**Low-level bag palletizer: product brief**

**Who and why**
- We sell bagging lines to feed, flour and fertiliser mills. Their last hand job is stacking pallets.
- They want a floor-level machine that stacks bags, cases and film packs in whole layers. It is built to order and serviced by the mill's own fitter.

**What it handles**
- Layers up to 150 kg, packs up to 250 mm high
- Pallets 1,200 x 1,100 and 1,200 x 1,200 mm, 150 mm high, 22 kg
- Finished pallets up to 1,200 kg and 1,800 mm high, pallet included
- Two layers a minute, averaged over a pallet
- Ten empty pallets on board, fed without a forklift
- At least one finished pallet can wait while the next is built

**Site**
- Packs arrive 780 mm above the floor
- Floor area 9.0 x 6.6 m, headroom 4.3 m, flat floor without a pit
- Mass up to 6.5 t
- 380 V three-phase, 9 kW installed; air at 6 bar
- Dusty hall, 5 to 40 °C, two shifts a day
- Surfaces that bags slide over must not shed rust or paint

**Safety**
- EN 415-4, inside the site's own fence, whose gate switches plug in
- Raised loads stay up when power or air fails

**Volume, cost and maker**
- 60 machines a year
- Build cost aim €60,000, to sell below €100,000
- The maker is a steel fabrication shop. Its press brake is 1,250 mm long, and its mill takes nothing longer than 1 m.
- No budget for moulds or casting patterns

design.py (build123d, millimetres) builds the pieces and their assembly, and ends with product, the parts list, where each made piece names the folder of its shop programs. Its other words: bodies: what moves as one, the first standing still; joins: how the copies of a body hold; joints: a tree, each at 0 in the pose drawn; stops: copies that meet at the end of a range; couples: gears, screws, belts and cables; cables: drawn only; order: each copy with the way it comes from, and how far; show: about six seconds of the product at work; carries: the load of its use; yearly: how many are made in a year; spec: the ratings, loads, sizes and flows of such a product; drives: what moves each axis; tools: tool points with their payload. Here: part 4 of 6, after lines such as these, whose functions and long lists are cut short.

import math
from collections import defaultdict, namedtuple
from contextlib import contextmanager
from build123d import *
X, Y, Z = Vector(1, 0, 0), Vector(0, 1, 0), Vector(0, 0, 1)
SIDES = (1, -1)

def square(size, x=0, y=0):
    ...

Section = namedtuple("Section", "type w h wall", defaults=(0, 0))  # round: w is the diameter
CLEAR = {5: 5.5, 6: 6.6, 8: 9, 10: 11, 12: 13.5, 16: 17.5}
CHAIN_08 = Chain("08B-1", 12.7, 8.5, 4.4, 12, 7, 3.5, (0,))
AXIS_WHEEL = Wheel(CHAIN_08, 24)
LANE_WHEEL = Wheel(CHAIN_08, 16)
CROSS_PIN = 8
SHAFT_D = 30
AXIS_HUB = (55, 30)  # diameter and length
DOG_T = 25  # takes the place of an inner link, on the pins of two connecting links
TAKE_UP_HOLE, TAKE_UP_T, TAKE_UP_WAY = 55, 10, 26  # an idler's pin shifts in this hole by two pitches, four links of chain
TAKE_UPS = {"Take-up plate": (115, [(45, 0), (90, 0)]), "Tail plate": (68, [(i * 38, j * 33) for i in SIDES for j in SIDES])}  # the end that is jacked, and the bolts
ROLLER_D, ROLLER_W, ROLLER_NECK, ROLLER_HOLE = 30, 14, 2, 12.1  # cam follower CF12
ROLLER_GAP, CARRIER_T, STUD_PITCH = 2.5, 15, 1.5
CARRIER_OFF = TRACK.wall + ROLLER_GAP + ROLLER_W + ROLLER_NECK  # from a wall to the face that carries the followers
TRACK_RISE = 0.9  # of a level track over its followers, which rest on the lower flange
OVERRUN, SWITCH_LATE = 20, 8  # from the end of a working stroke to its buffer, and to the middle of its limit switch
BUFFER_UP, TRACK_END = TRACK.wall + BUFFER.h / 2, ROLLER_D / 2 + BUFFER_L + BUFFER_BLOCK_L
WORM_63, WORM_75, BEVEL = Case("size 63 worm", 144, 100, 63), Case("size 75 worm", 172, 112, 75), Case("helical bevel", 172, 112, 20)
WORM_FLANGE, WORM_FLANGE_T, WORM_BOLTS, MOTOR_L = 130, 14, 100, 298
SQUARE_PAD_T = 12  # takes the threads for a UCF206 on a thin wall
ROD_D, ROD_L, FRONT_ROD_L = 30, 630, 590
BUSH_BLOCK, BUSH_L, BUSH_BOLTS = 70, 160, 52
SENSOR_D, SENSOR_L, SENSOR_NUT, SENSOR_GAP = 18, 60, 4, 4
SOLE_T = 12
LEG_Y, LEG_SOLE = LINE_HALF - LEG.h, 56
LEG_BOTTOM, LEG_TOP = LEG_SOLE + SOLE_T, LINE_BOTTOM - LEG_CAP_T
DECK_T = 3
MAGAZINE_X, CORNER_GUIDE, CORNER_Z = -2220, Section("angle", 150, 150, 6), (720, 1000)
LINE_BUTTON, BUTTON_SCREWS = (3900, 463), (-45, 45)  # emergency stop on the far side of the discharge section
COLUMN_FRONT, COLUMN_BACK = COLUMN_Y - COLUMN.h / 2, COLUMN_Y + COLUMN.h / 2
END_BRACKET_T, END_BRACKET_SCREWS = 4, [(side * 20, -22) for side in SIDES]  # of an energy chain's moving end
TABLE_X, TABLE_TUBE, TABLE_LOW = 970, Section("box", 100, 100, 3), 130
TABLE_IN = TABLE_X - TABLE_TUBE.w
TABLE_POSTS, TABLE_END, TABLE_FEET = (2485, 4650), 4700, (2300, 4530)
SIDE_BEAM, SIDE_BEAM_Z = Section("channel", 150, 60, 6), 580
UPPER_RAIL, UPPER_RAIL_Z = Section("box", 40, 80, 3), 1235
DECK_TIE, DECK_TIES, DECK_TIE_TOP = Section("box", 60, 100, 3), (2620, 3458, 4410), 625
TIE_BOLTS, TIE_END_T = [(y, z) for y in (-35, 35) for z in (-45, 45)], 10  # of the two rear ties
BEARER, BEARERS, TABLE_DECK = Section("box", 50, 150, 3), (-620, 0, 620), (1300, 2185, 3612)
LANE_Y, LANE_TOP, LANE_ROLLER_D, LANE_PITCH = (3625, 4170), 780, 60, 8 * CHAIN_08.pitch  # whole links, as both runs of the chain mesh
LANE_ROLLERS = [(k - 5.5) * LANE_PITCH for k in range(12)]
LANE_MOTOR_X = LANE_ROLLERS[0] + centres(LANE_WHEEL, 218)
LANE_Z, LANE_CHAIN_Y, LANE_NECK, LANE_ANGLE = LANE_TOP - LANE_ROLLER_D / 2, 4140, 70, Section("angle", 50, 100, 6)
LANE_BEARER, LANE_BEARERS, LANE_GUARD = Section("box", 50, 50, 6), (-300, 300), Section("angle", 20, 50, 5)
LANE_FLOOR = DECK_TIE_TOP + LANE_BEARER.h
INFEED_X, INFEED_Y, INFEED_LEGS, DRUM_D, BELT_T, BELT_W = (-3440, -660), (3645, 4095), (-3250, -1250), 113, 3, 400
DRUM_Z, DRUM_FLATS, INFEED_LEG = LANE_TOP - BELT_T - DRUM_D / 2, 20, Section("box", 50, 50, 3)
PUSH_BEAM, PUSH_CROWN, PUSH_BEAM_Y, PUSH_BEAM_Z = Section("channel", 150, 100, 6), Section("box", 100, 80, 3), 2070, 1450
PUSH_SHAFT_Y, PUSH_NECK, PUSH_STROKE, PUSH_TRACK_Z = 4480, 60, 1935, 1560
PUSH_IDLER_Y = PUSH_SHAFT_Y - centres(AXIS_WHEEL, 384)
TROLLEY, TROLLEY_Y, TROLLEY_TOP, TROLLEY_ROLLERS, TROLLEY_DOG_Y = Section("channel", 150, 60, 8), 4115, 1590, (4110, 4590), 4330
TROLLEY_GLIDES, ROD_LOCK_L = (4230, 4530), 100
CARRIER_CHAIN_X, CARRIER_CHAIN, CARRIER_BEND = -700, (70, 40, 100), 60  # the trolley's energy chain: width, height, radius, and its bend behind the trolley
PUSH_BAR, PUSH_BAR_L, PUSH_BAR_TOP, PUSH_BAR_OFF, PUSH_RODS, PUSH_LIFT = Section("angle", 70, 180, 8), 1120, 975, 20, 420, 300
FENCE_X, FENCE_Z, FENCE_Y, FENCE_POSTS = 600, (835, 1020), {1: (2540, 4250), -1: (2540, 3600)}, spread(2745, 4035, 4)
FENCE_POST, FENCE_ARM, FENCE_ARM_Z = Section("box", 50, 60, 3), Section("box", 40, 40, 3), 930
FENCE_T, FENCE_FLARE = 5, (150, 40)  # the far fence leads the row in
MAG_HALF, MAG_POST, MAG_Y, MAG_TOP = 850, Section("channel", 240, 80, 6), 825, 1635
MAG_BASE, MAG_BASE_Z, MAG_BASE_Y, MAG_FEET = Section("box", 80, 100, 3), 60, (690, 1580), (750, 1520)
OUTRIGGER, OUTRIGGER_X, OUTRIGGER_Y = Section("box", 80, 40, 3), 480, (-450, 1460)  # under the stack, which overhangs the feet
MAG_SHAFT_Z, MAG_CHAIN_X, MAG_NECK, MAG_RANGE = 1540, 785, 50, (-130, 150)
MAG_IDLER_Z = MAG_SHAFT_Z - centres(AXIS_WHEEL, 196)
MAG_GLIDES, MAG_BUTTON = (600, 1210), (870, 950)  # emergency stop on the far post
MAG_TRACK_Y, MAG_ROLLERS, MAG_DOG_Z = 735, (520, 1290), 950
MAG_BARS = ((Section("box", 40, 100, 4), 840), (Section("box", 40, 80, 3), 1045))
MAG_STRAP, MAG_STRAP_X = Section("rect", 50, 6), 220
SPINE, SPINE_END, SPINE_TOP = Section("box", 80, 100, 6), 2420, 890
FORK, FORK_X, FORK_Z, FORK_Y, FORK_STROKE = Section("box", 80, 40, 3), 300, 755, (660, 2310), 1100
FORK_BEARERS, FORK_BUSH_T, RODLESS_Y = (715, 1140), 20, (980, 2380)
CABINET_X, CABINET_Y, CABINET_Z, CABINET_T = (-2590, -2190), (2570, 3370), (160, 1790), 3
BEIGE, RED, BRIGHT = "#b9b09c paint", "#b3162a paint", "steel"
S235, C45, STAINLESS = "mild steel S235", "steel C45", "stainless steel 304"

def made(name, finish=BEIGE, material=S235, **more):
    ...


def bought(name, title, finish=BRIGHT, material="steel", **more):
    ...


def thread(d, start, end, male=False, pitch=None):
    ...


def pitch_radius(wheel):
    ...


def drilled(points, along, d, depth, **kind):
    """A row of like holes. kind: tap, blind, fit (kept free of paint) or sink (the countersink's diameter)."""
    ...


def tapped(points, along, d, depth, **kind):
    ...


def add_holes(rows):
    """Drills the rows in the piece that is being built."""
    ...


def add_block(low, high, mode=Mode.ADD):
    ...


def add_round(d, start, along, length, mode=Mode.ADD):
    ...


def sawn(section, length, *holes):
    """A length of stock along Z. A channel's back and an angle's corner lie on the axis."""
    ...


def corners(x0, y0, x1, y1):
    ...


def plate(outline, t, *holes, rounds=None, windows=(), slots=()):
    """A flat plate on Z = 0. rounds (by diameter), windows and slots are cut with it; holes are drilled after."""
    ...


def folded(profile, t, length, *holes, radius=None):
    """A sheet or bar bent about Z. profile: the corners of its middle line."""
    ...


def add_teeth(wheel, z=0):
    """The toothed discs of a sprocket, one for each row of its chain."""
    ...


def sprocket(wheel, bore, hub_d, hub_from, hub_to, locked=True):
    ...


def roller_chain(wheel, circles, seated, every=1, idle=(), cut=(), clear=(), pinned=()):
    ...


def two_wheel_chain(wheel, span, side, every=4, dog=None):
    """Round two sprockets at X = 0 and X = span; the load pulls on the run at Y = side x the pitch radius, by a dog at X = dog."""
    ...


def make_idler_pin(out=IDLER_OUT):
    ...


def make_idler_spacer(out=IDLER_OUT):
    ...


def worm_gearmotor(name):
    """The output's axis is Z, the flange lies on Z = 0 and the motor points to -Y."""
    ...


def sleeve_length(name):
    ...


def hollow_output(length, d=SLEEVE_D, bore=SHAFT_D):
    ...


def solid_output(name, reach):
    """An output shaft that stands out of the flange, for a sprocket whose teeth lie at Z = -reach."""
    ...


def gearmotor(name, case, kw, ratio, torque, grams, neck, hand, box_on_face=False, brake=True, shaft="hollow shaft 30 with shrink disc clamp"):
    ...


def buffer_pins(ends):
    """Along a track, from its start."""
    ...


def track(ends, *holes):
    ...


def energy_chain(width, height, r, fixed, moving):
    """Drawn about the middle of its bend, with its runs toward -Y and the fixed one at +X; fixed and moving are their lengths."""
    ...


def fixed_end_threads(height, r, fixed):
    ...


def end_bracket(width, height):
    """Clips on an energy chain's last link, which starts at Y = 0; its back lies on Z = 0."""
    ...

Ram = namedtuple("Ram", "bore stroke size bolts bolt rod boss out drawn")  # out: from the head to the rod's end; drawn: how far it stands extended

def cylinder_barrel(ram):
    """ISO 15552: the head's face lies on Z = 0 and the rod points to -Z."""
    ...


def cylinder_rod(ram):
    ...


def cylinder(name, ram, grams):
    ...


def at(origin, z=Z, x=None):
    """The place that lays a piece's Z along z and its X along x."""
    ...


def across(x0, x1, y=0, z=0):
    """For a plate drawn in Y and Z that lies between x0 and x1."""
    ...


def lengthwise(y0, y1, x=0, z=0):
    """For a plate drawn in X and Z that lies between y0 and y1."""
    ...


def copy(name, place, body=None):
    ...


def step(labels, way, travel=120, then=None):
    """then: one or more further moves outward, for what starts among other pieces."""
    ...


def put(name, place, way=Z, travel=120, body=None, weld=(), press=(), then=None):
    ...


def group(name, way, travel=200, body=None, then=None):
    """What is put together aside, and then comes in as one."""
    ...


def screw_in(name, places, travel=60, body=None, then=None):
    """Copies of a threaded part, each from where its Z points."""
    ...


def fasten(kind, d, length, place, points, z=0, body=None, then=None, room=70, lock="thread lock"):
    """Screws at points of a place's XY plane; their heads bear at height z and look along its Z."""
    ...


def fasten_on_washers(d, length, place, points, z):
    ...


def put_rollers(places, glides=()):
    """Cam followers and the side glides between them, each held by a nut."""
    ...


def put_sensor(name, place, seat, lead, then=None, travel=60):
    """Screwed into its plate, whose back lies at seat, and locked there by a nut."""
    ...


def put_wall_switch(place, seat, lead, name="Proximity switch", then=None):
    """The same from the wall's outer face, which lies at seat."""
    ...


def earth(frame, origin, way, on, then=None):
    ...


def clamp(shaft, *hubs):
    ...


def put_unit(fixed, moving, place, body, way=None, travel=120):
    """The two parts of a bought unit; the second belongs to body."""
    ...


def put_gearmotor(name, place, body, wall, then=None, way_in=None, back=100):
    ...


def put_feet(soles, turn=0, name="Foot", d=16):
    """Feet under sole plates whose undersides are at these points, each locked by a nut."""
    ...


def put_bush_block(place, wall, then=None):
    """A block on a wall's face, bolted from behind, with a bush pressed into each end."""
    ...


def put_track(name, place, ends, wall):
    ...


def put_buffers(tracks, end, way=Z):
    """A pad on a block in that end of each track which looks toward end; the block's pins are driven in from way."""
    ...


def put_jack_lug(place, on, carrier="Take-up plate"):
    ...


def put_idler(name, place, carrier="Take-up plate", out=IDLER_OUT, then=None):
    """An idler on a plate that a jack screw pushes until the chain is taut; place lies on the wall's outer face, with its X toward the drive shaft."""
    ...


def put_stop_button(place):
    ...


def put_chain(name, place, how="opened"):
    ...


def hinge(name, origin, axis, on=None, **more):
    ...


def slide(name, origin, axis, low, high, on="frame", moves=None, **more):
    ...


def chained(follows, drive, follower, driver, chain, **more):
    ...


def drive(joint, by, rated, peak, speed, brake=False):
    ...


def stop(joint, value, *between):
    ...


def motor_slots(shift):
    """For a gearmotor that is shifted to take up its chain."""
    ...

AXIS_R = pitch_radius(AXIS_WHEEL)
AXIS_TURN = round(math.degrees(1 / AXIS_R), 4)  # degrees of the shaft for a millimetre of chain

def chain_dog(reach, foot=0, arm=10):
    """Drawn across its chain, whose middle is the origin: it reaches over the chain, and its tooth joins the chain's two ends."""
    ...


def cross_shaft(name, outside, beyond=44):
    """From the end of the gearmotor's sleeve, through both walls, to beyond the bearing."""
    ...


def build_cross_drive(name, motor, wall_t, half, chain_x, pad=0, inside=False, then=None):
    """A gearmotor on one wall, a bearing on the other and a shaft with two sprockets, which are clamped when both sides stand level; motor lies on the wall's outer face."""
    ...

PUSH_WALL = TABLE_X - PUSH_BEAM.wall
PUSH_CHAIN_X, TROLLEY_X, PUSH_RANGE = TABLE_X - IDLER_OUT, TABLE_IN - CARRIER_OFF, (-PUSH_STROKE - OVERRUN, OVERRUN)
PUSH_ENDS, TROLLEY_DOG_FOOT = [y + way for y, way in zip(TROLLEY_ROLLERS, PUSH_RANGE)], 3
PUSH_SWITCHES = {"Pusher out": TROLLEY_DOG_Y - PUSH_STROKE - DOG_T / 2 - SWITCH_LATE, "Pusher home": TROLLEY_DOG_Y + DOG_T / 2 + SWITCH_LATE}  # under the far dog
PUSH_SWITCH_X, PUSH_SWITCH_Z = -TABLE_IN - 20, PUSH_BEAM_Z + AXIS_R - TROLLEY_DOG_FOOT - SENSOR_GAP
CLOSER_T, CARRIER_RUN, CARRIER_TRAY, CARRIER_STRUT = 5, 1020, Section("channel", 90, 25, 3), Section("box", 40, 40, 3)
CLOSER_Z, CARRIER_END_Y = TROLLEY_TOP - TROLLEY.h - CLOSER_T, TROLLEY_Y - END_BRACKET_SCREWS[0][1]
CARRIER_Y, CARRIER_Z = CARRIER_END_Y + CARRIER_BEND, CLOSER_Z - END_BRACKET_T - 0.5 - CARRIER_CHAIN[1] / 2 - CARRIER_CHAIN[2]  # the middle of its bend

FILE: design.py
CARRIER_FLOOR = CARRIER_Z - CARRIER_CHAIN[2] - CARRIER_CHAIN[1] / 2 - CARRIER_TRAY.wall
PUSH_BEAM_LOW, PUSH_BEAM_TOP = PUSH_BEAM_Z - PUSH_BEAM.w / 2, PUSH_BEAM_Z + PUSH_BEAM.w / 2
TABLE_SPAN = TABLE_POSTS[1] - TABLE_POSTS[0] - TABLE_TUBE.w
PUSH_RAM = Ram(63, PUSH_LIFT, 75, 56.5, 8, 20, 45, TROLLEY_TOP - PUSH_BAR_TOP, PUSH_LIFT)
TIE_HALF = TABLE_X - SIDE_BEAM.wall
TABLE_START, DRUM_FORK_T = TABLE_POSTS[0] + TABLE_TUBE.w / 2, 8


made("Table sill")
def make_table_sill():
    start = COLUMN_BACK + 10
    return sawn(TABLE_TUBE, TABLE_END - start, drilled([(0, -TABLE_TUBE.h / 2, y - start) for y in TABLE_FEET], Y, 20, TABLE_TUBE.wall))


made("Table tie")
def make_table_tie():
    return sawn(TABLE_TUBE, 2 * TABLE_IN)


made("Table post")
def make_table_post():
    return sawn(TABLE_TUBE, PUSH_BEAM_LOW - TABLE_LOW - TABLE_TUBE.h)


made("Table side beam")
def make_table_side_beam():
    return sawn(SIDE_BEAM, TABLE_SPAN, drilled([(z, 0, tie + y - TABLE_START) for tie in DECK_TIES[1:] for y, z in TIE_BOLTS], Y, CLEAR[10], SIDE_BEAM.wall))


made("Table upper rail")
def make_table_upper_rail():
    return sawn(UPPER_RAIL, TABLE_SPAN)


made("Front deck tie")
def make_front_deck_tie():
    return sawn(DECK_TIE, 2 * TIE_HALF)


made("Deck tie")
def make_deck_tie():
    return sawn(DECK_TIE, 2 * (TIE_HALF - TIE_END_T))


made("Deck tie end")
def make_deck_tie_end():
    return plate(corners(-50, -60, 50, 60), TIE_END_T, tapped(TIE_BOLTS, Z, 10, TIE_END_T))

LANE_BEARER_Y = (DECK_TIES[1] - DECK_TIE.w / 2, DECK_TIES[2] + DECK_TIE.w / 2)
made("Lane bearer")
def make_lane_bearer():
    return sawn(LANE_BEARER, LANE_BEARER_Y[1] - LANE_BEARER_Y[0], tapped([(0, LANE_BEARER.h / 2, LANE_Y[1] + 30 - LANE_BEARER_Y[0])], -Y, 6, LANE_BEARER.wall))


made("Deck bearer")
def make_deck_bearer():
    return sawn(BEARER, TABLE_DECK[2] - TABLE_DECK[1])


made("Table deck", "stainless", STAINLESS)
def make_table_deck():
    return plate(corners(-TABLE_DECK[0] / 2, TABLE_DECK[1], TABLE_DECK[0] / 2, TABLE_DECK[2]), DECK_T)


made("Rear guard", RED)
def make_rear_guard():
    return plate(corners(-TABLE_IN, 680, TABLE_IN, 950), 3)


made("Lane front plate")
def make_lane_front_plate():
    return plate(corners(-620, LANE_FLOOR, 620, LANE_TOP - 8), 6, rounds={15.4: [(x, LANE_Z) for x in LANE_ROLLERS]})


made("Lane rear angle")
def make_lane_rear_angle():
    half = LANE_MOTOR_X - 70
    return sawn(LANE_ANGLE, 2 * half, drilled([(0, LANE_Z - LANE_FLOOR, half + x) for x in LANE_ROLLERS], X, CLEAR[8], LANE_ANGLE.wall),
                drilled([(30, 0, half + x) for x in LANE_BEARERS], Y, CLEAR[6], LANE_ANGLE.wall))


made("Lane chain guard")
def make_lane_chain_guard():
    """Also holds the chain down on the rollers' sprockets."""
    return sawn(LANE_GUARD, 2 * (LANE_MOTOR_X - 70))


made("Lane motor plate")
def make_lane_motor_plate():
    """Open at the top, so that the gearmotor lifts out."""
    low = LANE_FLOOR - LANE_Z
    return plate([(-70, low), (70, low), (70, 70), (25, 70), (25, -25), (-25, -25), (-25, 70), (-70, 70)], 6, slots=motor_slots(10))


LANE_ROLLER = "conveyor roller 60 with 08B sprocket, on sealed ball bearings"
bought("Lane roller", LANE_ROLLER, "zinc steel", grams=2200)
def make_lane_roller():
    teeth = LANE_Y[1] - LANE_CHAIN_Y
    with BuildPart() as roller:
        add_teeth(LANE_WHEEL, teeth)
        add_round(44, (0, 0, 10), Z, 60)
        add_round(LANE_ROLLER_D, (0, 0, teeth + 25), Z, LANE_Y[1] - LANE_Y[0] - teeth - 30)
        add_round(15.1, (0, 0, 0), Z, LANE_Y[1], Mode.SUBTRACT)
    return roller.part


bought("Lane roller axle", LANE_ROLLER, threads=[thread(8, (0, 0, 0), (0, 0, 20))])
def make_lane_roller_axle():
    return sawn(Section("round", 15), LANE_Y[1] - LANE_Y[0] + 8, drilled([(0, 0, 0)], Z, 8, 20))


gearmotor("Lane", WORM_63, 0.37, 10, 21, 14000, LANE_NECK, -1, shaft="solid shaft 30")
def make_lane_motor():
    return worm_gearmotor("Lane")


def make_lane_motor_output():
    return solid_output("Lane", LANE_Y[1] + 6 - LANE_CHAIN_Y)


bought("Lane sprocket", "sprocket 08B-1 z16 on a keyless clamp bush 30, for 300 N m", "blackened steel")
def make_lane_sprocket():
    return sprocket(LANE_WHEEL, SHAFT_D, 48, -CHAIN_08.tooth / 2, AXIS_HUB[1])


bought("Lane chain", "roller chain 08B-1 with connecting link", "#2c2c2e steel")
def make_lane_chain():
    r = pitch_radius(LANE_WHEEL)
    seated = [(x, side * r) for x in (*LANE_ROLLERS, LANE_MOTOR_X) for side in SIDES]
    return roller_chain(LANE_WHEEL, [(LANE_ROLLERS[0], 0, r), (LANE_MOTOR_X, 0, r)], seated, 4, idle=[(x, 0) for x in LANE_ROLLERS])


made("Infeed side", "stainless", STAINLESS)
def make_infeed_side():
    return plate(corners(INFEED_X[0] - 60, LANE_FLOOR + 5, INFEED_X[1] + 60, LANE_TOP + 60), 4, tapped([(INFEED_X[1] - 150, LANE_TOP + 35)], Z, SENSOR_D, 4),
                 rounds={CLEAR[10]: [(INFEED_X[1], DRUM_Z)]}, slots=[((INFEED_X[0], DRUM_Z), 50, CLEAR[10])])


made("Drum fork")
def make_drum_fork():
    """Takes the flats of a drum's axle."""
    y = DRUM_FLATS / 2 + 0.15
    return plate([(-55, -30), (40, -30), (40, -y), (-35, -y), (-35, y), (40, y), (40, 30), (-55, 30)], DRUM_FORK_T)


made("Infeed bed")
def make_infeed_bed():
    return plate(corners(INFEED_X[0] + 70, INFEED_Y[0], INFEED_X[1] - 70, INFEED_Y[1]), 3)


made("Infeed leg")
def make_infeed_leg():
    return sawn(INFEED_LEG, LANE_TOP - LEG_BOTTOM)


made("Infeed tie")
def make_infeed_tie():
    return sawn(INFEED_LEG, INFEED_Y[1] - INFEED_Y[0] + 8)


DRUM_L = INFEED_Y[1] - INFEED_Y[0]
for name, title, grams in (("Drive drum", "drum motor 113 x 410, 0.37 kW 380 V, 70 rpm, IP66", 9000), ("Tail drum", "idler drum 113 x 410 on sealed ball bearings", 5000)):
    bought(name, title, "zinc steel", grams=grams)
    bought(name + " axle", title, threads=[thread(10, (0, 0, a), (0, 0, b)) for a, b in ((0, 25), (DRUM_L, DRUM_L - 25))])


def make_drum(end):
    with BuildPart() as drum:
        add_round(DRUM_D, (0, 0, 20), Z, DRUM_L - 40)
        add_round(25.1, (0, 0, 0), Z, DRUM_L, Mode.SUBTRACT)
    return drum.part


def make_drum_axle(end):
    with BuildPart() as axle:
        add_round(25, (0, 0, 0), Z, DRUM_L)
        with Locations(*[(0, side * DRUM_FLATS, z) for side in SIDES for z in (0, DRUM_L)]):
            Box(30, DRUM_FLATS, 2 * DRUM_FORK_T + 2, mode=Mode.SUBTRACT)
        add_holes([drilled([(0, 0, 0)], Z, 10, 25), drilled([(0, 0, DRUM_L)], -Z, 10, 25)])
    return axle.part


bought("Infeed belt", "rubber conveyor belt 400 x 3, with a laced joint", "#2f9a5c rubber", "rubber")
def make_infeed_belt():
    with BuildPart() as belt:
        with BuildSketch():
            with Locations((sum(INFEED_X) / 2, 0)):
                SlotCenterToCenter(INFEED_X[1] - INFEED_X[0], DRUM_D + 2 * BELT_T)
                SlotCenterToCenter(INFEED_X[1] - INFEED_X[0], DRUM_D, mode=Mode.SUBTRACT)
        extrude(amount=BELT_W / 2, both=True)
    return belt.part


def pusher_beam(*holes):
    shaft, idler = PUSH_SHAFT_Y - PUSH_BEAM_Y, PUSH_IDLER_Y - PUSH_BEAM_Y
    return sawn(PUSH_BEAM, TABLE_END - PUSH_BEAM_Y, drilled([(0, 0, shaft)], Y, SHAFT_D + 4, PUSH_BEAM.wall), drilled([(0, 0, idler)], Y, TAKE_UP_HOLE, PUSH_BEAM.wall),
                tapped([(0, 0, idler + y) for y, _ in TAKE_UPS["Take-up plate"][1]], Y, 8, PUSH_BEAM.wall), *holes)


made("Near pusher beam")
def make_near_pusher_beam():
    return pusher_beam(drilled([(x, 0, z) for x, z in square(WORM_BOLTS, 0, PUSH_SHAFT_Y - PUSH_BEAM_Y)], Y, CLEAR[10], PUSH_BEAM.wall))


made("Far pusher beam")
def make_far_pusher_beam():
    return pusher_beam()


made("Beam crown", RED)
def make_beam_crown():
    return sawn(PUSH_CROWN, TABLE_END - PUSH_BEAM_Y)


made("Beam end cap")
def make_beam_end_cap():
    return plate(corners(-PUSH_BEAM.h / 2, PUSH_BEAM_LOW, PUSH_BEAM.h / 2, PUSH_BEAM_TOP), 3)


made("Crown end cap", RED)
def make_crown_end_cap():
    return plate(corners(-PUSH_CROWN.w / 2, PUSH_BEAM_TOP, PUSH_CROWN.w / 2, PUSH_BEAM_TOP + PUSH_CROWN.h), 3)


made("Beam fascia", RED)
def make_beam_fascia():
    notch, top = PUSH_SHAFT_Y - 80, PUSH_BEAM_TOP + PUSH_CROWN.h
    return plate([(PUSH_BEAM_Y, PUSH_BEAM_LOW), (notch, PUSH_BEAM_LOW), (notch, PUSH_BEAM_TOP + 10), (TABLE_END, PUSH_BEAM_TOP + 10), (TABLE_END, top), (PUSH_BEAM_Y, top)], 3,
                 windows=[(PUSH_IDLER_Y - 66, PUSH_BEAM_Z - 38, PUSH_IDLER_Y + 198, PUSH_BEAM_Z + 38)])


made("Switch bracket")
def make_switch_bracket():
    return plate(corners(-PUSH_WALL - PUSH_SWITCH_X, -20, 18, 20), 5, tapped([(0, 0)], Z, SENSOR_D, 5))


made("Trolley track", RED)
def make_trolley_track():
    return track(PUSH_ENDS)


bought("Trolley energy chain", "energy chain 40 x 70, R100", "#141414 plastic", "PA6-GF30", threads=fixed_end_threads(*CARRIER_CHAIN[1:], CARRIER_RUN))
def make_trolley_energy_chain():
    return energy_chain(*CARRIER_CHAIN, CARRIER_RUN, CARRIER_BEND)


bought("Trolley chain bracket", "moving end bracket for energy chain 40 x 70", "#141414 paint")
def make_trolley_chain_bracket():
    return end_bracket(*CARRIER_CHAIN[:2])


made("Trolley chain tray")
def make_trolley_chain_tray():
    return sawn(CARRIER_TRAY, CARRIER_RUN + 40, drilled([(x, 0, 45) for x, _ in END_BRACKET_SCREWS], Y, CLEAR[6], CARRIER_TRAY.wall))


made("Trolley tray strut")
def make_trolley_tray_strut():
    return sawn(CARRIER_STRUT, TABLE_X - UPPER_RAIL.w + CARRIER_CHAIN_X + CARRIER_TRAY.w / 2)


made("Trolley beam", RED)
def make_trolley_beam():
    half = TROLLEY_X - CARRIER_T
    rods = [half + side * PUSH_RODS for side in SIDES]
    bolts = square(PUSH_RAM.bolts, 0, half) + [p for z in rods for p in square(BUSH_BOLTS, 0, z)]
    return sawn(TROLLEY, 2 * half, drilled([(0, 0, half)], Y, PUSH_RAM.boss + 1, TROLLEY.wall), drilled([(0, 0, z) for z in rods], Y, ROD_D + 4, TROLLEY.wall),
                drilled([(x, 0, z) for x, z in bolts], Y, CLEAR[8], TROLLEY.wall))


made("Trolley end plate", RED)
def make_trolley_end_plate():
    return plate(corners(TROLLEY_Y - TROLLEY.w / 2 - 8, PUSH_BEAM_Z + 45, TROLLEY_ROLLERS[1] + 14, TROLLEY_TOP + 8), CARRIER_T,
                 drilled([(y, PUSH_TRACK_Z) for y in TROLLEY_ROLLERS], Z, ROLLER_HOLE, CARRIER_T, fit=True), tapped([(y, PUSH_TRACK_Z) for y in TROLLEY_GLIDES], Z, 12, CARRIER_T))


made("Trolley closer", RED)
def make_trolley_closer():
    """Boxes the beam in against the pusher bar's twist."""
    screws = [(x - CARRIER_CHAIN_X, 0) for x, _ in END_BRACKET_SCREWS]
    return plate(corners(PUSH_RODS + 45, -TROLLEY.w / 2, TROLLEY_X - 85, TROLLEY.w / 2), CLOSER_T, tapped(screws, Z, 6, CLOSER_T))


made("Trolley dog", RED)
def make_trolley_dog():
    return chain_dog(PUSH_CHAIN_X - TROLLEY_X, TROLLEY_DOG_FOOT)


bought("Pusher chain", "roller chain 08B-1 with two connecting links", "#2c2c2e steel")
def make_pusher_chain():
    return two_wheel_chain(AXIS_WHEEL, PUSH_SHAFT_Y - PUSH_IDLER_Y, 1, dog=TROLLEY_DOG_Y - PUSH_IDLER_Y)


made("Pusher shaft", BRIGHT, C45)
def make_pusher_shaft():
    return cross_shaft("Pusher", TABLE_X, 44 + SQUARE_PAD_T)


gearmotor("Pusher", WORM_63, 0.75, 10, 40, 19000, PUSH_NECK, -1)
def make_pusher_motor():
    return worm_gearmotor("Pusher")


def make_pusher_motor_output():
    return hollow_output(sleeve_length("Pusher"))


cylinder("Lift", PUSH_RAM, 3400)
def make_lift_cylinder():
    return cylinder_barrel(PUSH_RAM)


def make_lift_piston_rod():
    return cylinder_rod(PUSH_RAM)


ROD_LOCK_PORT = Vector(0, PUSH_RAM.size / 2 + 14, ROD_LOCK_L - 22)
bought("Rod lock", "rod lock for ISO 15552 bore 63, closed by springs and released by air, holds 2000 N", "aluminium", "aluminium", grams=1500)
def make_rod_lock():
    with BuildPart() as lock:
        with BuildSketch():
            RectangleRounded(PUSH_RAM.size, PUSH_RAM.size, 5)
        extrude(amount=ROD_LOCK_L)
        add_round(14, ROD_LOCK_PORT, -Y, 14)
        add_holes([drilled([(0, 0)], Z, PUSH_RAM.boss + 0.2, 10), drilled([(0, 0)], Z, PUSH_RAM.rod + 0.2, ROD_LOCK_L), drilled(square(PUSH_RAM.bolts), Z, CLEAR[8], ROD_LOCK_L)])
    return lock.part


made("Pusher bar", RED)
def make_pusher_bar():
    return sawn(PUSH_BAR, PUSH_BAR_L, drilled([(PUSH_BAR_OFF, 0, PUSH_BAR_L / 2 + x) for x in (-PUSH_RODS, 0, PUSH_RODS)], Y, CLEAR[8], PUSH_BAR.wall))


PUSH_FACE_T = 2
made("Pusher face", "stainless", STAINLESS)
def make_pusher_face():
    """Keeps the packs off the bar's paint."""
    return plate(corners(-PUSH_BAR_L / 2, PUSH_BAR_TOP - PUSH_BAR.h, PUSH_BAR_L / 2, PUSH_BAR_TOP), PUSH_FACE_T)


made("Near fence", "stainless", STAINLESS)
def make_near_fence():
    return plate(corners(FENCE_Y[1][0], FENCE_Z[0], FENCE_Y[1][1], FENCE_Z[1]), FENCE_T)


made("Far fence", "stainless", STAINLESS)
def make_far_fence():
    (y0, y1), (flare, out) = FENCE_Y[-1], FENCE_FLARE
    return folded([(y0, 0), (y1 - flare, 0), (y1, out)], FENCE_T, FENCE_Z[1] - FENCE_Z[0])


made("Fence arm")
def make_fence_arm():
    return sawn(FENCE_ARM, 505)


made("Fence post")
def make_fence_post():
    return sawn(FENCE_POST, FENCE_ARM_Z - FENCE_ARM.h / 2 - 10 - 513)


CLAMP_BOLTS = [(0, side * 42) for side in SIDES]
made("Fence post cap")
def make_fence_post_cap():
    return plate(corners(-35, -58, 35, 58), 10, tapped(CLAMP_BOLTS, Z, 8, 10))


made("Fence clamp")
def make_fence_clamp():
    return plate(corners(-25, -58, 25, 58), 10, rounds={CLEAR[8]: CLAMP_BOLTS})


def fence_posts(side):
    return [y for y in FENCE_POSTS if y < FENCE_Y[side][1]]


def push_take_up(side):
    return at((side * TABLE_X, PUSH_IDLER_Y, PUSH_BEAM_Z), side * X, Y)


def build_table_frame():
    x, low, tie_z = TABLE_X - TABLE_TUBE.w / 2, TABLE_LOW + TABLE_TUBE.h / 2, DECK_TIE_TOP - DECK_TIE.h / 2
    sills = [put("Table sill", at((side * x, COLUMN_BACK + 10, low), Y, -X)) for side in SIDES]
    low_ties = [put("Table tie", at((-TABLE_IN, y, low), X), weld=sills) for y in TABLE_POSTS]
    earth("Table", (200 - TABLE_IN, TABLE_POSTS[0] + TABLE_TUBE.w / 2, low), Y, low_ties[0])
    posts, beams, tracks = {}, [], []
    for side, sill in zip(SIDES, sills):
        for y in TABLE_FEET:
            put("Sole plate", Pos(side * x, y, TABLE_LOW - SOLE_T), -Z, weld=[sill])
        posts[side] = [put("Table post", Pos(side * x, y, TABLE_LOW + TABLE_TUBE.h), weld=[sill]) for y in TABLE_POSTS]
    with group("deck frame", Z, 1000):
        ties = [copy("Front deck tie", at((-TIE_HALF, DECK_TIES[0], tie_z), X))] + [copy("Deck tie", at((TIE_END_T - TIE_HALF, y, tie_z), X)) for y in DECK_TIES[1:]]
        step(ties, Z)
        bearers = [put("Deck bearer", at((dx, TABLE_DECK[1], DECK_TIE_TOP + BEARER.h / 2), Y), weld=ties[:2]) for dx in BEARERS]
        lane = [put("Lane bearer", at((dx, LANE_BEARER_Y[0], DECK_TIE_TOP + LANE_BEARER.h / 2), Y, -X), weld=ties[1:]) for dx in LANE_BEARERS]
        put("Lane front plate", lengthwise(LANE_Y[0] - 6, LANE_Y[0]), weld=lane)
        put("Table deck", Pos(0, 0, DECK_TIE_TOP + BEARER.h), weld=bearers)  # stitched from below with 309L filler, and masked for painting
        for side in SIDES:
            for y, tie in zip(DECK_TIES[1:], ties[1:]):
                put("Deck tie end", across(side * TIE_HALF, side * (TIE_HALF - TIE_END_T), y, SIDE_BEAM_Z), side * X, weld=[tie])
            beams.append(put("Table side beam", at((side * TABLE_X, TABLE_START, SIDE_BEAM_Z), Y, -side * Z), side * X, weld=[ties[0], *posts[side]]))
            for y in DECK_TIES[1:]:
                fasten("Bolt", 10, 16, at((side * TABLE_X, y, SIDE_BEAM_Z), side * X), TIE_BOLTS)
    for side, side_beam, beam in zip(SIDES, beams, ("Near pusher beam", "Far pusher beam")):
        rail = put("Table upper rail", at((side * (TABLE_X - UPPER_RAIL.w / 2), TABLE_START, UPPER_RAIL_Z), Y), side * X, weld=posts[side])
        channel = put(beam, at((side * TABLE_X, PUSH_BEAM_Y, PUSH_BEAM_Z), Y, -side * Z), weld=posts[side])
        crown = put("Beam crown", at((side * x, PUSH_BEAM_Y, PUSH_BEAM_TOP + PUSH_CROWN.h / 2), Y), weld=[channel])
        put("Beam end cap", lengthwise(PUSH_BEAM_Y - 3, PUSH_BEAM_Y, side * x), -Y, weld=[channel])
        put("Crown end cap", lengthwise(PUSH_BEAM_Y - 3, PUSH_BEAM_Y, side * x), -Y, weld=[crown])
        put("Beam fascia", across(side * TABLE_X, side * (TABLE_X + 3)), side * X, weld=[channel, crown])
        put_jack_lug(push_take_up(side), channel)
        tracks.append(put_track("Trolley track", at((side * TABLE_IN, PUSH_ENDS[side < 0] - side * TRACK_END, PUSH_TRACK_Z + TRACK_RISE), side * Y, -Z), PUSH_ENDS, crown))
        if side < 0:
            put("Square bearing pad", at((-TABLE_X, PUSH_SHAFT_Y, PUSH_BEAM_Z), -X), -X, weld=[channel])
            for y in PUSH_SWITCHES.values():
                put("Switch bracket", Pos(PUSH_SWITCH_X, y, PUSH_SWITCH_Z - 35), X, weld=[channel])
            struts = [put("Trolley tray strut", at((UPPER_RAIL.w - TABLE_X, CARRIER_Y - y, CARRIER_FLOOR - CARRIER_STRUT.h / 2), X), X, weld=[rail]) for y in (100, CARRIER_RUN - 120)]
            put("Trolley chain tray", at((CARRIER_CHAIN_X, CARRIER_Y - CARRIER_RUN - 20, CARRIER_FLOOR), Y, -X), Z, 400, weld=struts)
        for y in fence_posts(side):
            post = put("Fence post", Pos(side * (TABLE_X + FENCE_POST.w / 2), y, 513), side * X, weld=[side_beam])
            put("Fence post cap", Pos(side * (TABLE_X + FENCE_POST.w / 2), y, FENCE_ARM_Z - FENCE_ARM.h / 2 - 10), weld=[post])
    rear = [posts[side][1] for side in SIDES]
    put("Table tie", at((-TABLE_IN, TABLE_POSTS[1], PUSH_BEAM_LOW - TABLE_TUBE.h / 2 - 10), X), Y, weld=rear)
    put("Rear guard", lengthwise(TABLE_POSTS[1] - 40, TABLE_POSTS[1] - 37), Y, weld=rear)
    put_feet([(side * x, y, TABLE_LOW - SOLE_T) for side in SIDES for y in TABLE_FEET], 180)
    return tracks


def build_lane():
    rollers = [put_unit("Lane roller axle", "Lane roller", lengthwise(0, LANE_Y[1], x, LANE_Z), f"lane roller {k}", Y, 30)[1] for k, x in enumerate(LANE_ROLLERS, 1)]
    with group("lane rear frame", Z, 300):
        angle = put("Lane rear angle", at((70 - LANE_MOTOR_X, LANE_Y[1], LANE_FLOOR), X))
        put("Lane chain guard", at((LANE_MOTOR_X - 70, LANE_Y[1] + LANE_ANGLE.wall, LANE_FLOOR + LANE_ANGLE.h + LANE_GUARD.w), -X, -Z), weld=[angle])
        put("Lane motor plate", lengthwise(LANE_Y[1], LANE_Y[1] + 6, LANE_MOTOR_X, LANE_Z), X, weld=[angle])
    fasten("Bolt", 6, 12, Pos(0, LANE_Y[1] + 30, LANE_FLOOR + LANE_ANGLE.wall), [(x, 0) for x in LANE_BEARERS])
    fasten("Bolt", 8, 20, at((0, LANE_Y[1], LANE_Z), Y), [(x, 0) for x in LANE_ROLLERS], LANE_ANGLE.wall, then=Z * 1000)
    motor, pinion = at((LANE_MOTOR_X, LANE_Y[1] + 6, LANE_Z), Y, Z), lengthwise(LANE_CHAIN_Y, LANE_CHAIN_Y, LANE_MOTOR_X, LANE_Z) * Rot(0, 0, 90)
    by = put_gearmotor("Lane", motor, "lane", 6, Z * 1000, way_in=Z * 1100, back=5)
    wheel = put("Lane sprocket", pinion, -Y, 60, "lane", then=Z * 1000)
    clamp(by[1], wheel)
    chain = put_chain("Lane chain", lengthwise(LANE_CHAIN_Y, LANE_CHAIN_Y, 0, LANE_Z))
    hinge("lane", motor.position, Y)
    for k, (x, roller) in enumerate(zip(LANE_ROLLERS, rollers), 1):
        hinge(f"lane roller {k}", (x, LANE_CHAIN_Y, LANE_Z), Y)
        chained(f"lane roller {k}", "lane", roller, wheel, chain, ratio=1)
    drive("lane", by, 21, 42, 840, brake=True)


def build_pusher(tracks):
    fronts = put_buffers(tracks, -Y)
    for lead, y in PUSH_SWITCHES.items():
        put_wall_switch(Pos(PUSH_SWITCH_X, y, PUSH_SWITCH_Z), -35, lead, then=X * 150)
    put("Trolley energy chain", at((CARRIER_CHAIN_X, CARRIER_Y, CARRIER_Z), X, -Z), Z, 400)
    fasten("Bolt", 6, 10, at((CARRIER_CHAIN_X, CARRIER_Y - CARRIER_RUN + 25, CARRIER_FLOOR), -Z), [(x, 0) for x, _ in END_BRACKET_SCREWS])
    with group("trolley", Y, 900, "pusher"):
        inner = TROLLEY_X - CARRIER_T
        beam = put("Trolley beam", at((-inner, TROLLEY_Y, TROLLEY_TOP), X, -Y))
        ends = [put("Trolley end plate", across(side * inner, side * TROLLEY_X), side * X, weld=[beam]) for side in SIDES]
        for turn in (0, 180):
            put("Trolley closer", Pos(0, TROLLEY_Y, CLOSER_Z) * Rot(0, 0, turn), -Z, weld=[beam])
        dogs = [put("Trolley dog", at((side * PUSH_CHAIN_X, TROLLEY_DOG_Y + side * DOG_T / 2, PUSH_BEAM_Z + AXIS_R), -side * Y, side * X), side * X, weld=[end]) for side, end in zip(SIDES, ends)]
        rollers = [put_rollers(*([at((side * TROLLEY_X, y, PUSH_TRACK_Z), side * X) for y in places] for places in (TROLLEY_ROLLERS, TROLLEY_GLIDES))) for side in SIDES]
        for side in SIDES:
            put_bush_block(at((side * PUSH_RODS, TROLLEY_Y, TROLLEY_TOP - TROLLEY.wall), -Z), TROLLEY.wall)
    bracket = at((CARRIER_CHAIN_X, CARRIER_END_Y, CLOSER_Z), -Z, -X)
    put("Trolley chain bracket", bracket, -Y, 2400, "pusher")
    fasten("Sunk screw", 6, 10, bracket, END_BRACKET_SCREWS, END_BRACKET_T, "pusher", -Y * 2400)
    ram, lock = Pos(0, TROLLEY_Y, TROLLEY_TOP), at((0, TROLLEY_Y, TROLLEY_TOP - TROLLEY.wall), -Z, -X)
    lift = [copy("Lift cylinder", ram, "pusher"), copy("Lift piston rod", ram, "pusher lift")]
    step(lift, Z, 800)
    put("Rod lock", lock, -Z, PUSH_RAM.out, "pusher", then=-Y * 2400)
    fasten("Cap screw", 8, 120, lock, square(PUSH_RAM.bolts), ROD_LOCK_L, "pusher", -Y * 2400)
    step([copy("Guide rod", Pos(side * PUSH_RODS, TROLLEY_Y, PUSH_BAR_TOP), "pusher lift") for side in SIDES], Z, 700)
    with group("pusher bar", -Y, 2200, "pusher lift"):
        bar = put("Pusher bar", at((PUSH_BAR_L / 2, TROLLEY_Y - PUSH_BAR_OFF, PUSH_BAR_TOP), -X, Y))
        put("Pusher face", lengthwise(TROLLEY_Y - PUSH_BAR_OFF - PUSH_FACE_T, TROLLEY_Y - PUSH_BAR_OFF), -Y, weld=[bar])
    fasten("Bolt", 8, 25, at((0, TROLLEY_Y, PUSH_BAR_TOP), -Z), [(x, 0) for x in (-PUSH_RODS, 0, PUSH_RODS)], PUSH_BAR.wall, "pusher lift")
    slide("pusher", (0, TROLLEY_Y, PUSH_TRACK_Z), Y, *PUSH_RANGE)
    slide("pusher lift", ram.position, Z, 0, PUSH_LIFT, "pusher")
    stop("pusher", PUSH_RANGE[0], fronts[0], rollers[0][0])
    stop("pusher", PUSH_RANGE[1], put_buffers(tracks, Y)[0], rollers[0][1])
    by, wheels = build_cross_drive("Pusher", at((TABLE_X, PUSH_SHAFT_Y, PUSH_BEAM_Z), X, Y), PUSH_BEAM.wall, PUSH_WALL, PUSH_CHAIN_X, SQUARE_PAD_T, then=Y * 500)
    for side, name, wheel, dog in zip(SIDES, ("near pusher idler", "far pusher idler"), wheels, dogs):
        idler = put_idler(name, push_take_up(side), then=-Y * 400)
        chain = put_chain("Pusher chain", across(side * PUSH_CHAIN_X, side * PUSH_CHAIN_X, PUSH_IDLER_Y, PUSH_BEAM_Z))
        chained("pusher shaft", "pusher", wheel, dog, chain, ratio=-AXIS_TURN)
        chained(name, "pusher shaft", idler, wheel, chain, ratio=1)
    drive("pusher", by, 820, 1640, 710, brake=True)
    drive("pusher lift", lift, 1400, 1680, 600, brake=True)


def build_fences():
    for side, name in zip(SIDES, ("Near fence", "Far fence")):
        with group(name.lower(), -side * X, 600):
            fence = put(name, across(FENCE_X, FENCE_X + FENCE_T) if side > 0 else at((-FENCE_X - FENCE_T / 2, 0, FENCE_Z[0]), Z, Y))
            for y in fence_posts(side):
                put("Fence arm", at((side * (FENCE_X + FENCE_T), y, FENCE_ARM_Z), side * X), side * X, weld=[fence])
        for y in fence_posts(side):
            seat = Pos(side * (TABLE_X + FENCE_POST.w / 2), y, FENCE_ARM_Z + FENCE_ARM.h / 2)
            put("Fence clamp", seat)
            fasten("Bolt", 8, 60, seat, CLAMP_BOLTS, 10)


def build_infeed():
    faces, mid = (INFEED_Y[1], INFEED_Y[0]), sum(INFEED_Y) / 2
    bed = put("Infeed bed", Pos(0, 0, LANE_TOP - BELT_T - 3.2))
    sides = [put("Infeed side", lengthwise(y, y + side * 4), side * Y, weld=[bed]) for side, y in zip(SIDES, faces)]
    for x, turn in zip(INFEED_X, (180, 0)):
        for side, y, own in zip(SIDES, faces, sides):
            put("Drum fork", lengthwise(y, y - side * DRUM_FORK_T, x, DRUM_Z) * Rot(0, 0, turn), -side * Y, weld=[own])
    feet = []
    for x in INFEED_LEGS:
        spots = [(x, y + side * (4 + INFEED_LEG.w / 2)) for side, y in zip(SIDES, faces)]
        legs = [put("Infeed leg", Pos(*spot, LEG_BOTTOM), side * Y, weld=[plate_]) for side, spot, plate_ in zip(SIDES, spots, sides)]
        tie = put("Infeed tie", at((x, INFEED_Y[0] - 4, 250), Y), X, weld=legs)
        for spot, leg in zip(spots, legs):
            put("Sole plate", Pos(*spot, LEG_SOLE), -Z, weld=[leg])
            feet.append((*spot, LEG_SOLE))
    earth("Infeed", (INFEED_LEGS[1] - INFEED_LEG.w / 2, mid, 250), -X, tie)
    put_feet(feet, 180)
    drums = []
    for name, body, x, way in (("Tail drum", "infeed tail", INFEED_X[0], -X), ("Drive drum", "infeed", INFEED_X[1], X)):
        drums.append(put_unit(name + " axle", name, lengthwise(*INFEED_Y, x, DRUM_Z), body, way, 150))
        for side, y in zip(SIDES, faces):
            fasten("Bolt", 10, 20, at((x, y, DRUM_Z), side * Y), [(0, 0)], 4)
        hinge(body, (x, mid, DRUM_Z), Y)
    put_sensor("Photo eye", at((INFEED_X[1] - 150, INFEED_Y[1] - 2, LANE_TOP + 35), -Y), -6, "Infeed")
    chained("infeed tail", "infeed", drums[0][1], drums[1][1], put_chain("Infeed belt", lengthwise(mid, mid, 0, DRUM_Z)), ratio=1)
    drive("infeed", drums[1], 45, 90, 420)


def build_table():
    with group("table", Y, 600):
        tracks = build_table_frame()
        build_lane()
        build_fences()
        build_pusher(tracks)
    with group("infeed", -X, 600):
        build_infeed()


# =================================== Pallet magazine ===================================

MAG_WALL, MAG_FLOOR = MAG_HALF - MAG_POST.wall, MAG_BASE_Z + MAG_BASE.h
MAG_CARRIER, MAG_IDLER_OUT, MAG_PLATE_Z = MAG_WALL - CARRIER_OFF, MAG_HALF - MAG_CHAIN_X, (MAG_ROLLERS[0] - 20, MAG_ROLLERS[1] + 20)
MAG_TRAVEL = (MAG_RANGE[0] - OVERRUN, MAG_RANGE[1] + OVERRUN)
MAG_ENDS = [z + way for z, way in zip(MAG_ROLLERS, MAG_TRAVEL)]
MAG_SWITCHES = {"Lift low": MAG_PLATE_Z[1] + MAG_RANGE[0] - SWITCH_LATE, "Lift high": MAG_PLATE_Z[1] + MAG_RANGE[1] + SWITCH_LATE}  # they see the top of the far side plate
MAG_SWITCH_IN = MAG_HALF - MAG_CARRIER + CARRIER_T / 2
SPINE_FROM, RODLESS_H, SLIDER_L = MAG_TRACK_Y + MAG_BARS[0][0].w / 2, 60, 160
RODLESS_SCREWS = (RODLESS_Y[0] - 15, RODLESS_Y[1] + 15)
RODLESS_PORTS = [Vector(side * 15, RODLESS_Y[0] + 20, RODLESS_H + 14) for side in SIDES]
FORK_BUSH_SCREWS = [(side * 58, 0) for side in SIDES]
YOKE_SCREWS = [(side * 18, SPINE_TOP + RODLESS_H + 26) for side in SIDES]
SHOULDER_D, SHOULDER_L, SHOULDER_HEAD, SHOULDER_THREAD = 10, 12, (16, 7), 13  # shoulder screw ISO 7379, M8
YOKE_T, YOKE_FLOAT = 10, 5  # the yoke is free to rise on its screws, so that the bushes carry the stack and the slider only pushes


made("Magazine sill")
def make_magazine_sill():
    return sawn(MAG_BASE, MAG_BASE_Y[1] - MAG_BASE_Y[0], drilled([(0, -MAG_BASE.h / 2, y - MAG_BASE_Y[0]) for y in MAG_FEET], Y, 20, MAG_BASE.wall))


made("Magazine tie")
def make_magazine_tie():
    return sawn(MAG_BASE, 2 * (MAG_HALF - MAG_BASE.w))


made("Outrigger")
def make_outrigger():
    return sawn(OUTRIGGER, OUTRIGGER_Y[1] - OUTRIGGER_Y[0])


made("Outrigger shoe")
def make_outrigger_shoe():
    return plate(corners(-45, -45, 45, 45), MAG_BASE_Z - OUTRIGGER.h)


def magazine_post(side, *holes):
    pins = [MAG_ENDS[0] - TRACK_END + z - MAG_FLOOR for z in buffer_pins(MAG_ENDS)]
    pin_ways = [(-side * MAG_POST.w / 2, MAG_POST.wall + BUFFER_UP, z) for z in pins]  # the buffers' pins are driven in through the front flange
    take_up_holes = [(0, 0, MAG_IDLER_Z + z - MAG_FLOOR) for z, _ in TAKE_UPS["Take-up plate"][1]]
    return sawn(MAG_POST, MAG_TOP - MAG_FLOOR, drilled([(0, 0, MAG_SHAFT_Z - MAG_FLOOR)], Y, SHAFT_D + 4, MAG_POST.wall), drilled([(0, 0, MAG_IDLER_Z - MAG_FLOOR)], Y, TAKE_UP_HOLE, MAG_POST.wall),
                tapped(take_up_holes, Y, 8, MAG_POST.wall), drilled(pin_ways, side * X, CROSS_PIN + 2, MAG_POST.wall), *holes)


made("Magazine near post")
def make_magazine_near_post():
    return magazine_post(1)


made("Magazine far post")
def make_magazine_far_post():
    return magazine_post(-1, drilled([(x, 0, z) for x, z in square(WORM_BOLTS, 0, MAG_SHAFT_Z - MAG_FLOOR)], Y, CLEAR[10], MAG_POST.wall),
                         tapped([(MAG_POST.w / 2, MAG_SWITCH_IN, z - MAG_FLOOR) for z in MAG_SWITCHES.values()], -X, SENSOR_D, MAG_POST.wall),
                         tapped([(MAG_Y - MAG_BUTTON[0], 0, MAG_BUTTON[1] + z - MAG_FLOOR) for z in BUTTON_SCREWS], Y, 5, MAG_POST.wall))


made("Magazine track")
def make_magazine_track():
    return track(MAG_ENDS)


made("Lift side plate")
def make_lift_side_plate():
    return plate(corners(MAG_TRACK_Y - 22, MAG_PLATE_Z[0], MAG_TRACK_Y + 33, MAG_PLATE_Z[1]), CARRIER_T,
                 drilled([(MAG_TRACK_Y, z) for z in MAG_ROLLERS], Z, ROLLER_HOLE, CARRIER_T, fit=True), tapped([(MAG_TRACK_Y, z) for z in MAG_GLIDES], Z, 12, CARRIER_T))


made("Lower lift bar")
made("Upper lift bar")
def make_lift_bar(which):
    return sawn(MAG_BARS[which == "Upper"][0], 2 * (MAG_CARRIER - CARRIER_T))


STRAP_Z = (MAG_BARS[0][1] - MAG_BARS[0][0].h / 2 + 10, MAG_BARS[1][1] + MAG_BARS[1][0].h / 2)
made("Lift strap")

def make_lift_strap():
    return sawn(MAG_STRAP, STRAP_Z[1] - STRAP_Z[0])


made("Lift dog")
def make_lift_dog():
    return chain_dog(MAG_CARRIER - CARRIER_T - MAG_CHAIN_X, arm=16)


made("Fork spine")
def make_fork_spine():
    return sawn(SPINE, SPINE_END - SPINE_FROM, tapped([(0, SPINE.h / 2, y - SPINE_FROM) for y in RODLESS_SCREWS], -Y, 6, SPINE.wall))


def fork_bearer(top):
    screws = [(side * FORK_X + x, FORK_Z) for side in SIDES for x, _ in FORK_BUSH_SCREWS]
    windows = [(side * FORK_X - 43, FORK_Z - 23, side * FORK_X + 43, FORK_Z + 23) for side in SIDES]
    return plate(corners(-FORK_X - 80, FORK_Z - 42, FORK_X + 80, top), 10, tapped(screws, Z, 8, 10), windows=windows)


made("Front fork bearer")
def make_front_fork_bearer():
    return fork_bearer(MAG_BARS[0][1] - MAG_BARS[0][0].h / 2)


made("Rear fork bearer")
def make_rear_fork_bearer():
    return fork_bearer(SPINE_TOP - SPINE.h)


made("Fork bush", "white plastic", "acetal (POM)")
def make_fork_bush():
    x, y = FORK.w / 2 + 0.6, FORK.h / 2 + 0.6
    return plate(corners(-78, -40, 78, 40), FORK_BUSH_T, rounds={CLEAR[8]: FORK_BUSH_SCREWS}, windows=[(-x, -y, x, y)])


made("Fork", "stainless", STAINLESS)
def make_fork():
    return sawn(FORK, FORK_Y[1] - FORK_Y[0])


made("Fork yoke", "stainless", STAINLESS)
def make_fork_yoke():
    low, top, x = FORK_Z - 30, SPINE_TOP + RODLESS_H + 45, FORK_X + 50
    width = CLEAR[SHOULDER_D]
    slots = [(Location((sx, z - (YOKE_FLOAT + width - SHOULDER_D) / 2), 90), width + YOKE_FLOAT, width) for sx, z in YOKE_SCREWS]
    return plate([(-x, low), (x, low), (x, low + 60), (70, top), (-70, top), (-x, low + 60)], YOKE_T, slots=slots, windows=[(-48, SPINE_TOP - SPINE.h - 8, 48, SPINE_TOP + RODLESS_H + 8)])


bought("Yoke screw", "shoulder screw ISO 7379 10 x 12, M8, with thread lock", "blackened steel", threads=[thread(8, (0, 0, 0), (0, 0, -SHOULDER_THREAD), True)])
def make_yoke_screw():
    """Its shoulder seats on Z = 0."""
    with BuildPart() as screw:
        add_round(SHOULDER_D, (0, 0, 0), Z, SHOULDER_L)
        add_round(SHOULDER_HEAD[0], (0, 0, SHOULDER_L), Z, SHOULDER_HEAD[1])
        add_round(8, (0, 0, 0), -Z, SHOULDER_THREAD)
        with BuildSketch(Plane.XY.offset(SHOULDER_L + SHOULDER_HEAD[1])):
            RegularPolygon(SHOULDER_D / 4, 6, major_radius=False)
        extrude(amount=-4, mode=Mode.SUBTRACT)
    return screw.part


RODLESS = "rodless pneumatic cylinder, bore 40 stroke 1100, 6 bar, with reed switch sensors"
bought("Fork cylinder", RODLESS, "aluminium", "aluminium", grams=7000)
def make_fork_cylinder():
    front = FORK_Y[1] - SLIDER_L - FORK_STROKE
    with BuildPart() as barrel:
        add_block((-30, RODLESS_Y[0], 0), (30, RODLESS_Y[1], RODLESS_H))
        add_block((-30, RODLESS_Y[0] - 30, 0), (30, RODLESS_Y[1] + 30, 12))
        for inlet in RODLESS_PORTS:
            add_round(14, inlet, -Z, 14)
        add_round(40, (0, front, RODLESS_H / 2), Y, FORK_Y[1] - front, Mode.SUBTRACT)
        add_block((-5, front, RODLESS_H / 2), (5, FORK_Y[1], RODLESS_H), Mode.SUBTRACT)
        add_holes([drilled([(0, y, 0) for y in RODLESS_SCREWS], Z, 8, 12)])
    return barrel.part


bought("Fork slider", RODLESS, "aluminium", "aluminium", threads=[thread(8, (x, 0, z - SPINE_TOP), (x, -20, z - SPINE_TOP)) for x, z in YOKE_SCREWS])
def make_fork_slider():
    with BuildPart() as slider:
        add_round(39.9, (0, 0, RODLESS_H / 2), -Y, SLIDER_L)
        add_block((-4.9, -SLIDER_L, RODLESS_H / 2), (4.9, 0, RODLESS_H + 1))
        add_block((-32, -SLIDER_L, RODLESS_H + 0.2), (32, 0, RODLESS_H + 40))
        add_holes([drilled([(x, 0, z - SPINE_TOP) for x, z in YOKE_SCREWS], -Y, 8, 20)])
    return slider.part


made("Long idler pin", "zinc steel", C45)
def make_long_idler_pin():
    return make_idler_pin(MAG_IDLER_OUT)


made("Long idler spacer", "zinc steel")
def make_long_idler_spacer():
    return make_idler_spacer(MAG_IDLER_OUT)


bought("Magazine chain", "roller chain 08B-1 with two connecting links", "#2c2c2e steel")
def make_magazine_chain():
    return two_wheel_chain(AXIS_WHEEL, MAG_SHAFT_Z - MAG_IDLER_Z, 1, 2, MAG_DOG_Z - MAG_IDLER_Z)


made("Magazine shaft", BRIGHT, C45)
def make_magazine_shaft():
    return cross_shaft("Magazine", MAG_HALF, 4)


gearmotor("Magazine", WORM_75, 0.75, 60, 190, 23000, MAG_NECK, 1)
def make_magazine_motor():
    return worm_gearmotor("Magazine")


def make_magazine_motor_output():
    return hollow_output(sleeve_length("Magazine"))


def build_magazine_lift():
    x0, inner = MAGAZINE_X, MAG_CARRIER - CARRIER_T
    bars = [put(f"{which} lift bar", at((x0 - inner, MAG_TRACK_Y, z), X)) for which, (_, z) in zip(("Lower", "Upper"), MAG_BARS)]
    ends = [put("Lift side plate", across(x0 + side * inner, x0 + side * MAG_CARRIER), side * X, weld=bars) for side in SIDES]
    dogs = [put("Lift dog", at((x0 + side * MAG_CHAIN_X, MAG_Y - AXIS_R, MAG_DOG_Z - side * DOG_T / 2), side * Z, -side * X), Y, weld=[end]) for side, end in zip(SIDES, ends)]
    for side in SIDES:
        put("Lift strap", Pos(x0 + side * MAG_STRAP_X, MAG_TRACK_Y - (MAG_BARS[0][0].w + MAG_STRAP.h) / 2, STRAP_Z[0]), -Y, weld=bars)
    spine = put("Fork spine", at((x0, SPINE_FROM, SPINE_TOP - SPINE.h / 2), Y, -X), Y, weld=bars[:1])
    for name, y, over in zip(("Front fork bearer", "Rear fork bearer"), FORK_BEARERS, (bars[0], spine)):
        put(name, lengthwise(y, y + 10, x0), -Z, weld=[over])
    for y in FORK_BEARERS:
        for side in SIDES:
            bush = lengthwise(y - FORK_BUSH_T, y, x0 + side * FORK_X, FORK_Z)
            put("Fork bush", bush, -Y, 60)
            fasten_on_washers(8, 30, bush, FORK_BUSH_SCREWS, FORK_BUSH_T)
    rollers = [put_rollers(*([at((x0 + side * MAG_CARRIER, MAG_TRACK_Y, z), side * X) for z in places] for places in (MAG_ROLLERS, MAG_GLIDES))) for side in SIDES]
    by = [copy("Fork cylinder", Pos(x0, 0, SPINE_TOP)), copy("Fork slider", Pos(x0, FORK_Y[1], SPINE_TOP), "forks")]
    step(by, Z)
    fasten_on_washers(6, 20, Pos(x0, 0, SPINE_TOP), [(0, y) for y in RODLESS_SCREWS], 12)
    with group("forks", Y, 1800, "forks"):
        yoke = put("Fork yoke", lengthwise(FORK_Y[1], FORK_Y[1] + YOKE_T, x0))
        for side in SIDES:
            put("Fork", at((x0 + side * FORK_X, FORK_Y[0], FORK_Z), Y), -Y, weld=[yoke])
    screw_in("Yoke screw", [at((x0 + x, FORK_Y[1], z), Y) for x, z in YOKE_SCREWS], body="forks")
    slide("forks", (x0, FORK_Y[1], FORK_Z), Y, -FORK_STROKE, 0, "magazine lift")
    drive("forks", by, 620, 750, 300)
    return dogs, rollers[0]


def magazine_take_up(side):
    return at((MAGAZINE_X + side * MAG_HALF, MAG_Y, MAG_IDLER_Z), side * X, Z)


def build_magazine():
    x0, mid = MAGAZINE_X, MAG_BASE_Z + MAG_BASE.h / 2
    with group("magazine", Z, 400):
        xs = [x0 + side * (MAG_HALF - MAG_BASE.w / 2) for side in SIDES]
        sills = [put("Magazine sill", at((x, MAG_BASE_Y[0], mid), Y, -X)) for x in xs]
        ties = [put("Magazine tie", at((x0 - MAG_HALF + MAG_BASE.w, y, mid), X), weld=sills) for y in (MAG_Y + 60, MAG_FEET[1] - 100)]
        earth("Pallet magazine", (x0 + 330, MAG_FEET[1] - 100 + MAG_BASE.w / 2, mid), Y, ties[1])
        tracks = []
        for side, x, sill, name in zip(SIDES, xs, sills, ("Magazine near post", "Magazine far post")):
            for y in MAG_FEET:
                put("Sole plate", Pos(x, y, MAG_BASE_Z - SOLE_T) * Rot(0, 0, 90), -Z, weld=[sill])
            post = put(name, at((x0 + side * MAG_HALF, MAG_Y, MAG_FLOOR), Z, side * Y), weld=[sill])
            tracks.append(put_track("Magazine track", at((x0 + side * MAG_WALL, MAG_TRACK_Y, MAG_ENDS[0] - TRACK_END), Z, side * Y), MAG_ENDS, post))
            put_jack_lug(magazine_take_up(side), post)
            if side > 0:
                put("Square bearing pad", at((x0 + MAG_WALL, MAG_Y, MAG_SHAFT_Z), -X), -X, weld=[post])
            leg = put("Outrigger", at((x0 + side * OUTRIGGER_X, OUTRIGGER_Y[0], MAG_BASE_Z - OUTRIGGER.h / 2), Y), -Z, weld=ties)
            put("Outrigger shoe", Pos(x0 + side * OUTRIGGER_X, OUTRIGGER_Y[0] + 40), -Z, weld=[leg])
        for y, turn in zip(MAG_FEET, (90, -90)):
            put_feet([(x, y, MAG_BASE_Z - SOLE_T) for x in xs], turn)
        lows = put_buffers(tracks, -Z, -Y)
        with group("magazine lift", Z, 1200, "magazine lift"):
            dogs, rollers = build_magazine_lift()
        slide("magazine lift", (x0, MAG_TRACK_Y, MAG_DOG_Z), Z, *MAG_TRAVEL)
        stop("magazine lift", MAG_TRAVEL[0], lows[0], rollers[0])
        stop("magazine lift", MAG_TRAVEL[1], put_buffers(tracks, Z, -Y)[0], rollers[1])
        for lead, z in MAG_SWITCHES.items():
            put_wall_switch(at((x0 - MAG_HALF + MAG_SWITCH_IN, MAG_Y - MAG_POST.w / 2 + MAG_POST.wall - 1, z), Y), 1 - MAG_POST.wall, lead)
        put_stop_button(at((x0 - MAG_HALF, *MAG_BUTTON), -X, -Y))
        by, wheels = build_cross_drive("Magazine", at((x0 - MAG_HALF, MAG_Y, MAG_SHAFT_Z), -X, -Y), MAG_POST.wall, MAG_WALL, MAG_CHAIN_X, SQUARE_PAD_T, inside=True)
        for side, name, wheel, dog in zip(SIDES, ("near magazine idler", "far magazine idler"), wheels, dogs):
            idler = put_idler(name, magazine_take_up(side), out=MAG_IDLER_OUT)
            chain = put_chain("Magazine chain", at((x0 + side * MAG_CHAIN_X, MAG_Y, MAG_IDLER_Z), X, Z))
            chained("magazine shaft", "magazine lift", wheel, dog, chain, ratio=-AXIS_TURN)
            chained(name, "magazine shaft", idler, wheel, chain, ratio=1)
        drive("magazine lift", by, 3900, 7800, 118, brake=True)


# =================================== Control cabinet ===================================

CABINET_MID, CABINET_W = Vector(sum(CABINET_X) / 2, sum(CABINET_Y) / 2), CABINET_Y[1] - CABINET_Y[0] - 2 * CABINET_T
# Width, height, depth, grams and the places (from the middle, and over the floor) on the mounting panel
Gear = namedtuple("Gear", "title w h d grams places")
